Subject: Camera mount for car windows

Hello,

We sell equipment to wildlife and press photographers who work from a parked car. They need a camera mount that clamps over the edge of a lowered side window and steadies the camera there. It should also fit fence boards and rails. We expect to sell 600 a year, at a middling price.

Side glass is 3 to 5 mm thick and slightly curved. Boards run up to 30 mm thick, and their faces may be 10° out of parallel. Most doors have a flat sill about 40 mm wide beside the glass. The mount must not scratch glass or trim.

It has to carry 4 kg of camera, lens and tripod head without bending or working loose while the engine idles. The camera connection is the 1/4-20 tripod thread to ISO 1222. Tripod heads have bases up to 50 mm across and must not twist loose when the user pans. Some users will fix a camera body up to 130 mm wide straight to the mount, facing out of the window.

Clamping must be done by hand. A coin is acceptable for fixing the camera. Nothing should come off and get lost in the grass.

Packed, it should fit a bag pocket of 190 x 115 x 50 mm and weigh under 750 g. It will see rain, dust and strong sun.

Regards

# The design

**What the window has to hold**

The brief asks for 4 kg. I rate the mount at 5 kg, or 50 N, to leave a quarter in hand. A camera right above the glass would leave no room to reach its screw from below, so it sits well to one side and the weight arrives with a lever. If the camera screw is about 70 mm from the glass, the moment is 50 x 70 = 3.5 N m. I don't want to put all of that into a pane of glass when there is a flat sill beside it.

So the layout is a channel that drops over the glass, with a flat plate running out from the foot of one wall. The plate's underside is level with the channel's mouth, and a pad under it rests on the sill. The pad reaches 36 mm out from the jaw face, which suits the 40 mm sill. Its outer edge is about 40 mm from the glass, so the sill takes up to 50 x 70 / 40 = 88 N and the clamp only has to hold the channel down with about 38 N. An arm that stood clear of the sill would need no pad there, but it would leave the full moment in the glass.

On a fence there is no sill. The clamp then carries the moment by shifting the pressure on the fixed jaw downwards. I come back to that once I know the clamping force.

**Closing on 3 mm and on 30 mm**

A cam lever is quick, but its stroke is a few millimetres and it would need a second adjustment to cover this range. A screw covers it all. One central screw would be cheaper, but an off-centre camera twists the mount about the screw's axis, and a single disc, free to swivel on its screw, hardly resists that. Two screws 70 mm apart each resist at 35 mm. I take two.

The thread is M8 x 1. Its lead angle is 2.5°, against a friction angle of over 8°, so it locks itself. The price is 37 turns from shut to fully open. Each screw pushes a 21 mm steel disc that swivels on a ball nose of 3.5 mm radius. The disc stops turning when its rubber facing touches the glass, and the ball turns in its greased seat, so the glass isn't scoured. The disc tilts 12°, which covers curved glass and tapered boards.

I want at least 300 N per disc from an easy 0.5 N m. Each newton of push costs about 0.80 N mm in the thread (friction 0.15) and 0.70 N mm in the ball seat (friction 0.12), so 500 / 1.5 gives 330 N. On a fence, two discs give 660 N, and the 3.5 N m moves the centre of pressure 3500 / 660 = 5.3 mm down from the screw axis. That axis is 15 mm above the bottom of a 30 mm high jaw pad, so the mount can't tip off. A 30 mm board raises the shift to 6.3 mm; the pressure then covers 3 x 8.7 = 26 mm of the pad, and its top 4 mm go slack.

For strength I take a full hand torque of 1.5 N m and slippery threads: 1500 / 1.37 is about 1100 N per screw. The ball bears on a ring from 5.4 to 6.5 mm across, about 10 mm², so it sees some 107 MPa. Plain steel takes that without hardening.

The screws sit 15 mm above the plate's underside. The bought knobs are 30 mm across, so their rims just reach the underside level and stay 2 mm above sill level on the other side of the glass. The two knobs span 100 mm, and I make the body that wide.

**One section for the whole frame**

The channel and plate have the same section all along the glass, which points to an extrusion. Milling from solid starts with a 149 x 100 x 40 mm block of 1.6 kg for a part of 0.53 kg. A die-casting tool won't pay at 600 a year. A bent 3 mm strip fails under hard tightening: 2200 N x 18.5 mm over a section modulus of 150 mm³ is 271 MPa, beyond the yield of the usual soft aluminium sheet. An extrusion die is cheap, and 6063-T6 extrudes and anodises well.

The roof is the weakest section. At 8 mm thick and 100 mm wide its modulus is 1067 mm³. The lever from screw axis to mid-roof is 21 mm, so 2200 x 21 / 1067 = 43 MPa, plus 3 MPa of tension. Yield is about 160 MPa, which leaves room for the concentration at the 2 mm inner corner radii. The fixed jaw is also 8 mm. The screw wall is 6 mm at its lip and thickens outward to 8 mm, so the thread has one diameter of engagement. The channel is 44.5 mm wide and 32 mm deep, which leaves the extrusion die a stout tongue.

After sawing, the ends are milled, the holes drilled and tapped, and the part tumbled and anodised black with the threads masked.

**Fixing the camera without spinning it**

With a fixed stud, the user has to spin the camera on. The back of the jaw is 58.5 mm from the camera screw and rises 28.6 mm above the plate. A 130 mm body sweeps at least 65 mm and would strike it. So I use a bought captive camera screw, turned from below with a coin, that draws the camera down without turning it. Its countersunk head lies flush underneath. It is 15.9 mm long, and the 11.4 mm plate leaves 4.5 mm proud. That sets the plate thickness; bending there is about 1.4 MPa. The plate isn't faced, so a countersink gauged from the underside could leave the stud up to 0.4 mm short on a thick extrusion. I have its depth gauged from the plate's top face, which needs no milling cut.

A split nylon washer on the screw's waist sits in a 9.5 mm pocket and keeps the screw in the plate. The screw is 30 mm from the free edge, so a 50 mm head base sits fully on the plate.

Face friction alone may let a tripod head twist loose, so a 1/4-20 set screw 14 mm further out bears on its base. At a friction of 0.15, each 100 N on its tip resists 100 x 0.15 x 14 = 210 N mm of twist. It too is turned from below with a coin, and at 14 mm its head stays clear of a coin in the camera screw. It rises 1.8 mm, from 0.5 mm below the plate's top face to 1.3 mm above it. Its countersunk head stops it going further up, and a second split washer, on a neck near its tip, stops it coming out below. A light nylon patch on the thread keeps it from shaking loose.

**Pads, spindles and assembly**

The three pads are die-cut from 2 mm cloth-reinforced chloroprene sheet and glued on. The spindles are turned from C45, the discs and the set screw from free-cutting steel, all blackened and oiled. Knobs, camera screw, split washers and the small shoulder screws that hold the discs are bought.

The roof and jaw pads go in while the channel is empty, then the sill pad. Each knob is pressed onto its spindle's knurled end. The disc, with its facing glued on and its shoulder screw in place, is held up near the wall inside the channel on the short arm of a hex key. The spindle's 6.5 mm nose passes through the M8 x 1 thread from outside and is screwed onto the shoulder screw, with thread locker. The disc can't pass the wall, so the spindle can't be wound out. The camera screw and the set screw go in last, each followed by its washer.

**Check against the brief**

The model doesn't have the riser offered below. The buyer's answer on lenses holds up the release, since it could alter the extrusion.

- Glass of 3 to 5 mm and boards to 30 mm: met. The discs close onto the jaw pad and open to 37 mm, and the wall's thread stays fully engaged at 30 mm. Flat-faced rails up to 30 mm thick count as boards. On a round rail the pressure can't shift down the jaw, so its hold isn't shown and must be worked out.
- Faces 10° out of parallel: met, 12°.
- Sill 40 mm wide: met, the pad ends 38 mm from the glass.
- 4 kg without bending: met by calculation at 5 kg. Grip on a real pane, and holding under vibration, are to be tested.
- Clamping by hand: met with a greased ball seat. A poorly greased one, with a friction of 0.15, drops the force to about 298 N, just under my own aim; about 0.51 N m on the knob then restores it.
- No scratching: rubber lies at every intended contact. At full tilt the shoulder screw's head comes level with the disc's steel face, and only the 0.5 mm facing keeps it off the glass. To be tested.
- ISO 1222: met at nominal size only. With the countersink gauged from the top face, the stud is 15.9 - 11.4 = 4.5 mm proud on a thick or thin extrusion alike. The tolerances on the screw's length and the countersink's depth have still to be worked out against the standard's limits. The head may lie up to 0.4 mm off flush underneath.
- Head bases of 50 mm: met. Against twisting, the set screw comes fitted and reaches bases from 35 mm across; its hold and the face friction are to be tested.
- A 130 mm camera facing out: the body fits, but a lens that reaches the jaw, 58.5 mm from the camera screw, has to pass over the 28.6 mm step. With its axis some 40 mm above the camera's base, that leaves 11.4 mm for its radius, so most lenses strike the channel and need a tripod head. Missed for all but short lenses. Question to the buyer: may the others be left to a tripod head, or should we add a riser, captive and within the 100 g still free, that lifts the camera over the step?
- Nothing to lose: every piece is captive by design, but not yet shown to stay so. Forcing the knobs open drags on the shoulder screws in the loosening direction, so they depend on their thread locker. Backing the set screw off hard loads its nylon washer. Whether locker and washer both hold is to be tested before release.
- Packed size: met shut, 101 x 42 x 170 mm. Fully open it is 207 mm long.
- Mass: met, about 650 g.
- Weather: to be tested. The blackened steel needs its oil renewed.
- Price: not costed.

design.py (build123d, millimetres) builds the pieces and their assembly, and ends with product, the parts list, where each made piece names the folder of its shop programs. Its other words: bodies: what moves as one, the first standing still; joins: how the copies of a body hold; joints: a tree, each at 0 in the pose drawn; after: joints that move first; holds_by: the pair that keeps a setting, or hand, or load; flexible: thin and springy; stops: copies that meet at the end of a range; order: each copy with the way it comes from, and how far; show: about six seconds of the product at work; stands: false if it is held, hung or bolted down; mounted: what a wall, door or bench holds; carries: the load of its use; yearly: how many are made in a year; spec: the ratings, loads, sizes and flows of such a product.

FILE: design.py
"""Car window camera mount: a padded channel with two thumbscrews, and a plate with a captive camera screw."""
from math import radians, sqrt, tan

from build123d import *


# Body: one extruded section, with the plate's underside at y = 0 and its free edge at z = 0
WIDTH = 100
PLATE_L = 96.5
CHANNEL_W = 44.5
CHANNEL_DEPTH = 32
WALL_EDGE_T = 6
WALL_T, WALL_BEVEL = 8, 8  # the screw wall thickens outward to one diameter of thread
ROOF_T = 8
JAW_T = 8
PLATE_T = 11.4  # the head screw stands 4.5 proud of it, as ISO 1222 asks
CHANNEL_R = 2
BACK_R = 4  # corners on the top side
EDGE_R = 0.8
EDGE_BREAK = 0.4
WALL_Z = PLATE_L + CHANNEL_W
BODY_L = WALL_Z + WALL_T
BODY_DEPTH = CHANNEL_DEPTH + ROOF_T
SECTION = [  # y, z, corner radius
    (0, 0, EDGE_R),
    (PLATE_T, 0, EDGE_R),
    (PLATE_T, PLATE_L - JAW_T, BACK_R),
    (BODY_DEPTH, PLATE_L - JAW_T, BACK_R),
    (BODY_DEPTH, BODY_L, BACK_R),
    (WALL_BEVEL, BODY_L, BACK_R),
    (0, WALL_Z + WALL_EDGE_T, EDGE_R),
    (0, WALL_Z, EDGE_R),
    (CHANNEL_DEPTH, WALL_Z, CHANNEL_R),
    (CHANNEL_DEPTH, PLATE_L, CHANNEL_R),
    (0, PLATE_L, EDGE_R),
]
SPINDLE_X = 35
SPINDLE_Y = 15
STUD_Z = 30
SET_Z = 16  # the set screw's head stays clear of a coin in the head screw
MOUTH = 0.2  # how far a hole's chamfer stands outside it
CLEARANCE_D = 6.6  # the head screw turns freely in it
POCKET_D, POCKET_DEPTH = 9.5, 2.8  # for the retaining washer
DRILL_POINT = 140
POINT_SLOPE = tan(radians(90 - DRILL_POINT / 2))

# Head screw: a captive camera screw with a coin slot, 1/4-20 UNC x 5/8 in, the tripod thread of ISO 1222
TRIPOD_D, TRIPOD_PITCH = 6.35, 1.27
SCREW_L, SCREW_THREAD_L = 15.9, 6
WAIST_D, STUD_CHAMFER = 4.6, 0.6
HEAD_D, HEAD_LAND = 11, 0.2
COUNTERSINK_D = HEAD_D + 2 * HEAD_LAND
SLOT_W, SLOT_DEPTH, SLOT_R = 1.6, 1.8, 12
SLOT_ANGLE = 28
STUD_START = SCREW_L - SCREW_THREAD_L

# Split retaining washer on the head screw's waist: it keeps the screw captive and its end proud of the plate
WASHER_D, WASHER_BORE, WASHER_T, WASHER_SLIT = 8.2, 5.2, 0.8, 0.5

# Set screw: 1/4-20 UNC with a coin slot and a nylon patch, it locks a tripod head; a second retaining washer keeps it captive
SET_HEAD_D, SET_SCREW_L = 9, 12.7
SET_SINK_D = SET_HEAD_D + 2 * HEAD_LAND
SET_TRAVEL = 1.8  # from its washer on the pocket's floor to its head in the countersink
SET_THREAD_START = HEAD_LAND + (SET_HEAD_D - TRIPOD_D) / 2
SET_NECK_L = 1
SET_NECK_END = PLATE_T - POCKET_DEPTH + WASHER_T + SET_TRAVEL

# Pad screw: a low-head shoulder screw in the sizes of DIN 923 M3, set with thread locker
PAD_SCREW_D, PAD_SCREW_PITCH, PAD_SCREW_L = 3, 0.5, 4.5
SHOULDER_D, SHOULDER_L = 4, 1
PAD_HEAD_D, PAD_HEAD_H, PAD_HEAD_R = 7, 1.8, 0.3
KEY_AF, KEY_DEPTH = 2, 1.5

# Spindle: M8 x 1, greased, measured from its tip
THREAD_D, PITCH = 8, 1
SPINDLE_L = 47.2
COLLAR_D, THREAD_START = 6.5, 3.4
THREAD_CHAMFER = (THREAD_D - COLLAR_D) / 2
BALL_R = 3.5  # of the nose and of its greased seat in the disc
BALL_Z = sqrt(BALL_R**2 - (SHOULDER_D / 2)**2)
NOSE_L = BALL_Z - sqrt(BALL_R**2 - (COLLAR_D / 2)**2)
TAP_DEPTH, CORE_DEPTH = 5.5, 7.5  # for the pad screw
CORE_D = PAD_SCREW_D - PAD_SCREW_PITCH
CENTRE_D, CENTRE_ANGLE = 3.1, 60
SPIGOT_D, SPIGOT_L, SPIGOT_CHAMFER = 6.05, 12, 0.5  # knurled, and pressed into the knob's bush

# Knob: a moulded catalogue knob with a plain brass bush, measured from the end of its hub
KNOB_D, KNOB_H = 30, 20  # flat top and end of the hub
RIM_H = 12
HUB_D = 15
HUB_L = KNOB_H - RIM_H
LIP_D, LIP_H, LIP_R = 27, 0.5, 0.4
HOLLOW_D = 23.5
HOLLOW_DEPTH = 9
FLUTES, FLUTE_DEPTH = 36, 0.55
ROWS, ROW_PITCH, ROW_LAND = 4, 2.75, 1.35
ROW_START = HUB_L + 1.2
GROOVE_DEPTH = 0.6
GROOVES_Z = [ROW_START + (ROW_LAND + ROW_PITCH) / 2 + row * ROW_PITCH for row in range(ROWS - 1)]
LOWER_CHAMFER = ROW_START - HUB_L - LIP_H
UPPER_CHAMFER = KNOB_H - ROW_START - (ROWS - 1) * ROW_PITCH - ROW_LAND
BUSH_D, BUSH_L = 9, 15
BORE_D, BORE_DEPTH = 6, 13.5

# Pressure disc, measured from its underside
DISC_D, DISC_H = 21, 5
DISC_BREAK = 0.2
TILT = 12
PIVOT_H = 1.2  # the ball's centre over the top face
THROAT_D = 5.4  # room for the pad screw's shoulder to tilt
RECESS_D, RECESS_DEPTH = 10, 3.1  # for the pad screw's head
SEAT_D = 2 * sqrt(BALL_R**2 - PIVOT_H**2)
THROAT_Z = DISC_H + PIVOT_H - sqrt(BALL_R**2 - (THROAT_D / 2)**2)

# Rubber pads: the cloth ply and the fine woven imprint come with the sheet, and are drawn plain
PAD_T = 2
PAD_W = WIDTH + 1  # sill and jaw pads overhang a little
PAD_R = 0.5
SILL_PAD_L = 36
JAW_PAD_L = CHANNEL_DEPTH - CHANNEL_R
ROOF_PAD_L = CHANNEL_W - 2 * CHANNEL_R
FACING_D, FACING_T = DISC_D - 2 * DISC_BREAK, 0.5  # a ring round the disc's recess

# Heights with the clamp shut
FACING_Z = PLATE_L + PAD_T
DISC_Z = FACING_Z + FACING_T
PIVOT_Z = DISC_Z + DISC_H + PIVOT_H
TIP_Z = PIVOT_Z - BALL_Z
KNOB_Z = TIP_Z + SPINDLE_L
TRAVEL = WALL_Z - DISC_Z - DISC_H

ON_BASE = (Align.CENTER, Align.CENTER, Align.MIN)
HANGING = (Align.CENTER, Align.CENTER, Align.MAX)


def body_section():
    with BuildSketch() as section:
        Polygon(*[(y, z) for y, z, _ in SECTION], align=None)
        for y, z, radius in SECTION:
            fillet(section.vertices().sort_by_distance((y, z, 0))[0], radius)
    return section.sketch


def make_body():
    with BuildPart() as body:
        with BuildSketch(Plane.YZ):
            add(body_section())
        extrude(amount=WIDTH / 2, both=True)
        chamfer([edge for end in body.faces().filter_by(Axis.X) for edge in end.edges()], EDGE_BREAK)
        with Locations((-SPINDLE_X, SPINDLE_Y, BODY_L), (SPINDLE_X, SPINDLE_Y, BODY_L)):
            CounterSinkHole(THREAD_D / 2, THREAD_D / 2 + MOUTH, WALL_T, 90)
        with Locations(Plane.XZ):  # both countersinks are cut to a depth gauged from the plate's top face
            with Locations((0, STUD_Z)):
                CounterSinkHole(CLEARANCE_D / 2, COUNTERSINK_D / 2, PLATE_T, 90)
            with Locations((0, SET_Z)):  # tapped 1/4-20 UNC for the set screw, thread size
                CounterSinkHole(TRIPOD_D / 2, SET_SINK_D / 2, PLATE_T, 90)
        with Locations(*[Location((0, PLATE_T, z), (-90, 0, 0)) for z in (STUD_Z, SET_Z)]):
            CounterSinkHole(POCKET_D / 2, POCKET_D / 2 + MOUTH, POCKET_DEPTH, 90)
    return body.part


def make_spindle():
    with BuildPart() as spindle:
        with BuildSketch(Plane.XZ):
            with BuildLine():
                RadiusArc((SHOULDER_D / 2, 0), (COLLAR_D / 2, NOSE_L), -BALL_R)
                Polyline((COLLAR_D / 2, NOSE_L), (COLLAR_D / 2, THREAD_START), (THREAD_D / 2, THREAD_START + THREAD_CHAMFER),
                         (THREAD_D / 2, SPINDLE_L), (SPIGOT_D / 2, SPINDLE_L), (SPIGOT_D / 2, SPINDLE_L + SPIGOT_L),
                         (0, SPINDLE_L + SPIGOT_L), (0, CORE_DEPTH + CORE_D / 2 * POINT_SLOPE), (CORE_D / 2, CORE_DEPTH),
                         (CORE_D / 2, 0), (SHOULDER_D / 2, 0))
            make_face()
        revolve(axis=Axis.Z)
        chamfer(spindle.edges().sort_by(Axis.Z)[-1], SPIGOT_CHAMFER)
        with Locations(Rotation(180, 0, 0)):
            CounterSinkHole(PAD_SCREW_D / 2, CENTRE_D / 2, TAP_DEPTH, CENTRE_ANGLE)
    return spindle.part


def make_knob():
    rim = KNOB_D / 2
    with BuildPart() as knob:
        with BuildSketch(Plane.XZ) as section:
            Polygon((BUSH_D / 2, 0), (HUB_D / 2, 0), (HUB_D / 2, HUB_L + HOLLOW_DEPTH), (HOLLOW_D / 2, HUB_L + HOLLOW_DEPTH),
                    (HOLLOW_D / 2, HUB_L), (LIP_D / 2, HUB_L), (LIP_D / 2, HUB_L + LIP_H), (rim - LOWER_CHAMFER, HUB_L + LIP_H),
                    (rim, ROW_START), (rim, KNOB_H - UPPER_CHAMFER), (rim - UPPER_CHAMFER, KNOB_H), (0, KNOB_H), (0, BUSH_L),
                    (BUSH_D / 2, BUSH_L), align=None)
            fillet(section.vertices().sort_by_distance((LIP_D / 2, HUB_L, 0))[0], LIP_R)
            with Locations(*[(rim - GROOVE_DEPTH / 2, z) for z in GROOVES_Z]):
                Trapezoid(ROW_PITCH - ROW_LAND, GROOVE_DEPTH, 45, rotation=90, mode=Mode.SUBTRACT)
        revolve(axis=Axis.Z)
        with BuildSketch():
            with PolarLocations(rim, FLUTES):
                RegularPolygon(FLUTE_DEPTH, 4)
        extrude(amount=KNOB_H, mode=Mode.SUBTRACT)
    return knob.part


def make_knob_bush():
    with BuildPart() as bush:
        Cylinder(BUSH_D / 2, BUSH_L, align=ON_BASE)
        with Locations(Rotation(180, 0, 0)):
            CounterSinkHole(BORE_D / 2, BORE_D / 2 + MOUTH, BORE_DEPTH, 90)
    return bush.part


def make_disc():
    with BuildPart() as disc:
        with BuildSketch(Plane.XZ):
            with BuildLine():
                Polyline((THROAT_D / 2, THROAT_Z), (THROAT_D / 2, RECESS_DEPTH), (RECESS_D / 2, RECESS_DEPTH), (RECESS_D / 2, 0),
                         (DISC_D / 2, 0), (DISC_D / 2, DISC_H), (SEAT_D / 2, DISC_H))
                RadiusArc((SEAT_D / 2, DISC_H), (THROAT_D / 2, THROAT_Z), BALL_R)
            make_face()
        revolve(axis=Axis.Z)
        chamfer(disc.edges().filter_by(GeomType.CIRCLE).group_by(SortBy.RADIUS)[-1], DISC_BREAK)
    return disc.part


def make_pad_screw():
    with BuildPart() as screw:
        Cylinder(PAD_SCREW_D / 2, PAD_SCREW_L, align=ON_BASE)
        Cylinder(SHOULDER_D / 2, SHOULDER_L, align=HANGING)
        with Locations((0, 0, -SHOULDER_L)):
            Cylinder(PAD_HEAD_D / 2, PAD_HEAD_H, align=HANGING)
        fillet(screw.edges().filter_by(GeomType.CIRCLE).group_by(SortBy.RADIUS)[-1], PAD_HEAD_R)
        with BuildSketch(Plane.XY.offset(-SHOULDER_L - PAD_HEAD_H)):
            RegularPolygon(KEY_AF / 2, 6, major_radius=False)
        extrude(amount=KEY_DEPTH, mode=Mode.SUBTRACT)
    return screw.part


def make_head_screw():
    with BuildPart() as screw:
        with BuildSketch(Plane.XZ):
            Polygon((0, 0), (HEAD_D / 2, 0), (HEAD_D / 2, HEAD_LAND), (WAIST_D / 2, HEAD_LAND + (HEAD_D - WAIST_D) / 2),
                    (WAIST_D / 2, STUD_START), (TRIPOD_D / 2, STUD_START), (TRIPOD_D / 2, SCREW_L), (0, SCREW_L), align=None)
        revolve(axis=Axis.Z)
        chamfer(screw.edges().sort_by(Axis.Z)[-1], STUD_CHAMFER)
        with Locations((0, 0, SLOT_DEPTH - SLOT_R)):
            Cylinder(SLOT_R, SLOT_W, rotation=(0, 90, 0), mode=Mode.SUBTRACT)
    return screw.part


def make_set_screw():
    with BuildPart() as screw:
        with BuildSketch(Plane.XZ):
            Polygon((0, 0), (SET_HEAD_D / 2, 0), (SET_HEAD_D / 2, HEAD_LAND), (TRIPOD_D / 2, SET_THREAD_START),
                    (TRIPOD_D / 2, SET_NECK_END - SET_NECK_L), (WAIST_D / 2, SET_NECK_END - SET_NECK_L),
                    (WAIST_D / 2, SET_NECK_END), (TRIPOD_D / 2, SET_NECK_END), (TRIPOD_D / 2, SET_SCREW_L),
                    (0, SET_SCREW_L), align=None)
        revolve(axis=Axis.Z)
        chamfer(screw.edges().sort_by(Axis.Z)[-1], STUD_CHAMFER)
        with Locations((0, 0, SLOT_DEPTH - SLOT_R)):
            Cylinder(SLOT_R, SLOT_W, rotation=(0, 90, 0), mode=Mode.SUBTRACT)
    return screw.part


def make_retaining_washer():
    with BuildPart() as washer:
        Cylinder(WASHER_D / 2, WASHER_T, align=HANGING)
        Hole(WASHER_BORE / 2)
        Box(WASHER_D, WASHER_SLIT, WASHER_T, align=(Align.MIN, Align.CENTER, Align.MAX), mode=Mode.SUBTRACT)
    return washer.part


def make_pad(width, length):
    with BuildPart() as pad:
        with BuildSketch():
            RectangleRounded(width, length, PAD_R)
        extrude(amount=PAD_T)
    return pad.part


def make_sill_pad():
    return make_pad(PAD_W, SILL_PAD_L)


def make_jaw_pad():
    return make_pad(PAD_W, JAW_PAD_L)


def make_roof_pad():
    return make_pad(WIDTH, ROOF_PAD_L)


def make_facing():
    with BuildPart() as facing:
        Cylinder(FACING_D / 2, FACING_T, align=ON_BASE)
        Hole(RECESS_D / 2)
    return facing.part


SIDES = {1: -SPINDLE_X, 2: SPINDLE_X}

if __name__ == "__main__":
    spindle, knob, bush = make_spindle(), make_knob(), make_knob_bush()
    disc, pad_screw, facing = make_disc(), make_pad_screw(), make_facing()
    assembly = Compound(children=[
        Location((0, 0, 0)) * make_body(),  # Body-1
        Location((0, 0, PLATE_L - SILL_PAD_L / 2), (90, 0, 0)) * make_sill_pad(),  # Sill pad-1
        Location((0, JAW_PAD_L / 2, PLATE_L)) * make_jaw_pad(),  # Jaw pad-1
        Location((0, CHANNEL_DEPTH, PLATE_L + CHANNEL_W / 2), (90, 0, 0)) * make_roof_pad(),  # Roof pad-1
        Location((0, 0, STUD_Z), (-90, 0, -SLOT_ANGLE)) * make_head_screw(),  # Head screw-1
        Location((0, STUD_START, STUD_Z), (-90, 0, 0)) * make_retaining_washer(),  # Retaining washer-1
        Location((0, -SET_TRAVEL, SET_Z), (-90, 0, 0)) * make_set_screw(),  # Set screw-1
        Location((0, SET_NECK_END - SET_TRAVEL, SET_Z), (-90, 0, 0)) * make_retaining_washer(),  # Retaining washer-2
        *[Location((x, SPINDLE_Y, TIP_Z)) * spindle for x in SIDES.values()],  # Spindle
        *[Location((x, SPINDLE_Y, KNOB_Z)) * knob for x in SIDES.values()],  # Knob
        *[Location((x, SPINDLE_Y, KNOB_Z)) * bush for x in SIDES.values()],  # Knob bush
        *[Location((x, SPINDLE_Y, DISC_Z)) * disc for x in SIDES.values()],  # Disc
        *[Location((x, SPINDLE_Y, TIP_Z)) * pad_screw for x in SIDES.values()],  # Pad screw
        *[Location((x, SPINDLE_Y, FACING_Z)) * facing for x in SIDES.values()],  # Facing
    ])


def thread(male, d, pitch, start, end):
    return {"male": male, "d": d, "pitch": pitch, "from": start, "to": end}


OPEN = 360 * TRAVEL / PITCH
SET_TURN = 360 * SET_TRAVEL / TRIPOD_PITCH
RUBBER = {"material": "rubber CR", "finish": "black rubber"}
BLACK_STEEL = {"material": "free-cutting steel 11SMnPb30", "finish": "blackened steel"}
SHAFT_STEEL = {"material": "steel C45", "finish": "blackened steel"}
BLACK_ALUMINIUM = {"material": "aluminium 6063-T6", "finish": "black anodised"}
KNOB = "diamond-cut knurled grip knob 30, plain brass bush 6 H9, black"

product = {
    "name": "Car window camera mount",
    "yearly": 600,
    "pieces": {
        "Body": {"folder": "body", **BLACK_ALUMINIUM, "threads": [
            *[thread(False, THREAD_D, PITCH, [x, SPINDLE_Y, WALL_Z], [x, SPINDLE_Y, BODY_L]) for x in SIDES.values()],
            thread(False, TRIPOD_D, TRIPOD_PITCH, [0, SET_THREAD_START, SET_Z], [0, PLATE_T - POCKET_DEPTH, SET_Z])]},
        "Sill pad": {"folder": "sill_pad", **RUBBER, "finish": "#3c3c3e cloth-imprinted rubber"},
        "Jaw pad": {"folder": "jaw_pad", **RUBBER, "finish": "#282829 cloth-imprinted rubber"},
        "Roof pad": {"folder": "roof_pad", **RUBBER, "finish": "#282829 cloth-imprinted rubber"},
        "Spindle": {"folder": "spindle", **SHAFT_STEEL, "threads": [
            thread(True, THREAD_D, PITCH, [0, 0, THREAD_START], [0, 0, SPINDLE_L]),
            thread(False, PAD_SCREW_D, PAD_SCREW_PITCH, [0, 0, 0], [0, 0, TAP_DEPTH])]},
        "Disc": {"folder": "disc", **BLACK_STEEL},
        "Facing": {"folder": "facing", **RUBBER},
        "Set screw": {"folder": "set_screw", **BLACK_STEEL, "threads": [
            thread(True, TRIPOD_D, TRIPOD_PITCH, [0, 0, SET_THREAD_START], [0, 0, SET_NECK_END - SET_NECK_L]),
            thread(True, TRIPOD_D, TRIPOD_PITCH, [0, 0, SET_NECK_END], [0, 0, SET_SCREW_L])]},
        "Head screw": {"bought": "captive camera screw 1/4-20 UNC x 5/8 in, slotted countersunk head 11", "material": "steel",
                       "finish": "blackened steel", "grams": 3.5,
                       "threads": [thread(True, TRIPOD_D, TRIPOD_PITCH, [0, 0, STUD_START], [0, 0, SCREW_L])]},
        "Retaining washer": {"bought": "split nylon retaining washer for 1/4 in captive screws, 5.2 x 8.2 x 0.8", "material": "PA6",
                             "finish": "black plastic", "grams": 0.03, "flexible": True},
        "Knob": {"bought": KNOB, "material": "PP", "finish": "black plastic", "grams": 6},
        "Knob bush": {"bought": KNOB, "material": "brass", "finish": "brass", "grams": 5},
        "Pad screw": {"bought": "low-head shoulder screw 4 x 1, M3, 10.9, hexagon socket 2", "material": "steel",
                      "finish": "zinc steel", "grams": 0.9,
                      "threads": [thread(True, PAD_SCREW_D, PAD_SCREW_PITCH, [0, 0, 0], [0, 0, PAD_SCREW_L])]},
    },
    "bodies": {
        "frame": ["Body-1", "Sill pad-1", "Jaw pad-1", "Roof pad-1"],
        "head screw": ["Head screw-1", "Retaining washer-1"],
        "set screw": ["Set screw-1", "Retaining washer-2"],
        **{f"thumbscrew {n}": [f"Spindle-{n}", f"Knob-{n}", f"Knob bush-{n}", f"Pad screw-{n}"] for n in SIDES},
        **{f"disc {n}": [f"Disc-{n}", f"Facing-{n}"] for n in SIDES},
    },
    "joins": [
        *[[f"{pad} pad-1", "Body-1", "glue"] for pad in ("Sill", "Jaw", "Roof")],
        *[[f"Facing-{n}", f"Disc-{n}", "glue"] for n in SIDES],
        *[[f"Knob bush-{n}", f"Spindle-{n}", "press"] for n in SIDES],
        *[[f"Pad screw-{n}", f"Spindle-{n}", "glue"] for n in SIDES],  # thread locker
        ["Retaining washer-1", "Head screw-1", "snap"],
        ["Retaining washer-2", "Set screw-1", "snap"],
    ],
    "joints": [
        *[{"name": f"clamp {n}", "type": "screw", "on": "frame", "moves": f"thumbscrew {n}", "at": [x, SPINDLE_Y, WALL_Z],
           "axis": [0, 0, 1], "pitch": PITCH, "range": [0, OPEN], "holds_by": [f"Spindle-{n}", "Body-1"]} for n, x in SIDES.items()],
        # each disc also spins freely, and drops 0.8 onto the pad screw's head when it is drawn back
        *[{"name": f"swivel {n}", "type": "ball", "on": f"thumbscrew {n}", "moves": f"disc {n}", "at": [x, SPINDLE_Y, PIVOT_Z],
           "axis": [0, 0, 1], "range": [-TILT, TILT], "after": {f"clamp {n}": 360 * 10}} for n, x in SIDES.items()],
        # turned from below, it draws a camera or tripod head down at any heading
        {"name": "camera screw", "type": "hinge", "on": "frame", "moves": "head screw", "at": [0, 0, STUD_Z], "axis": [0, 1, 0]},
        # turned from below, it rises against a tripod head's base
        {"name": "head lock", "type": "screw", "on": "frame", "moves": "set screw", "at": [0, 0, SET_Z], "axis": [0, 1, 0],
         "pitch": TRIPOD_PITCH, "range": [0, SET_TURN], "holds_by": ["Set screw-1", "Body-1"]},
    ],
    "stops": [
        *[{"joint": f"clamp {n}", "at": 0, "between": [f"Facing-{n}", "Jaw pad-1"]} for n in SIDES],
        *[{"joint": f"clamp {n}", "at": OPEN, "between": [f"Disc-{n}", "Body-1"]} for n in SIDES],
        {"joint": "head lock", "at": 0, "between": ["Retaining washer-2", "Body-1"]},
        {"joint": "head lock", "at": SET_TURN, "between": ["Set screw-1", "Body-1"]},
    ],

    "order": [
        {"put": ["Body-1"]},
        {"put": ["Roof pad-1"], "from": [0, -1, 0], "travel": 40},
        {"put": ["Jaw pad-1"], "path": [[0, 0, 5], [0, -40, 0]]},
        {"put": ["Sill pad-1"], "from": [0, -1, 0], "travel": 10},
        *[step for n in SIDES for step in (
            {"group": f"disc {n}", "steps": [
                {"put": [f"Disc-{n}"]},
                {"put": [f"Facing-{n}"], "from": [0, 0, -1], "travel": 10},
                {"put": [f"Pad screw-{n}"], "from": [0, 0, -1], "travel": 10}]},
            {"put": [f"@disc {n}"], "from": [0, -1, 0], "travel": 40},
            {"group": f"thumbscrew {n}", "steps": [
                {"put": [f"Spindle-{n}"]},
                {"put": [f"Knob-{n}", f"Knob bush-{n}"], "from": [0, 0, 1], "travel": 20}]},
            # screwed through the wall onto the pad screw, which is held up near the wall on the short arm of a hex key
            {"put": [f"@thumbscrew {n}"], "from": [0, 0, 1], "travel": 55})],
        {"put": ["Head screw-1"], "from": [0, -1, 0], "travel": 20},
        {"put": ["Retaining washer-1"], "from": [0, 1, 0], "travel": 10},
        {"put": ["Set screw-1"], "from": [0, -1, 0], "travel": 20},
        {"put": ["Retaining washer-2"], "from": [0, 1, 0], "travel": 10},
    ],
    "show": [
        {"move": {"clamp 1": 360 * 24, "clamp 2": 360 * 24}, "seconds": 2},
        {"move": {"swivel 1.tilt": TILT, "swivel 2.tilt": -TILT}, "seconds": 0.5},
        {"move": {"swivel 1.tilt": 0, "swivel 2.tilt": 0}, "seconds": 0.5},
        {"move": {"clamp 1": 0, "clamp 2": 0}, "seconds": 2},
        {"move": {"camera screw": 360 * 3}, "seconds": 1},
        {"move": {"head lock": SET_TURN}, "seconds": 0.5},
    ],
    "stands": False,
    "mounted": ["Sill pad-1", "Jaw pad-1"],  # on the door's sill and against the glass; the glass itself is left out
    "carries": [{"on": ["Body-1"], "newtons": 50, "way": [0, -1, 0]}],  # in use the head screw points up
    "spec": {
        "size": [PAD_W, BODY_DEPTH + PAD_T, KNOB_Z + KNOB_H],
        "grams": 650,
        "loads": [
            *[{"joint": f"clamp {n}", "newton_metres": 1.5} for n in SIDES],  # a hand's full torque on the knob
            {"on": "Body-1", "newtons": 50, "way": [0, -1, 0], "at": [0, PLATE_T, STUD_Z]}],
        "mates": [["Head screw-1", "1/4-20"]],
        # the screw's own advance is the output: 500 N on a disc takes 0.8 N m
        "work": [{"drive": f"clamp {n}", "by": "hand", "out": f"clamp {n}", "travel": TRAVEL, "newtons": 500} for n in SIDES],
    },
}
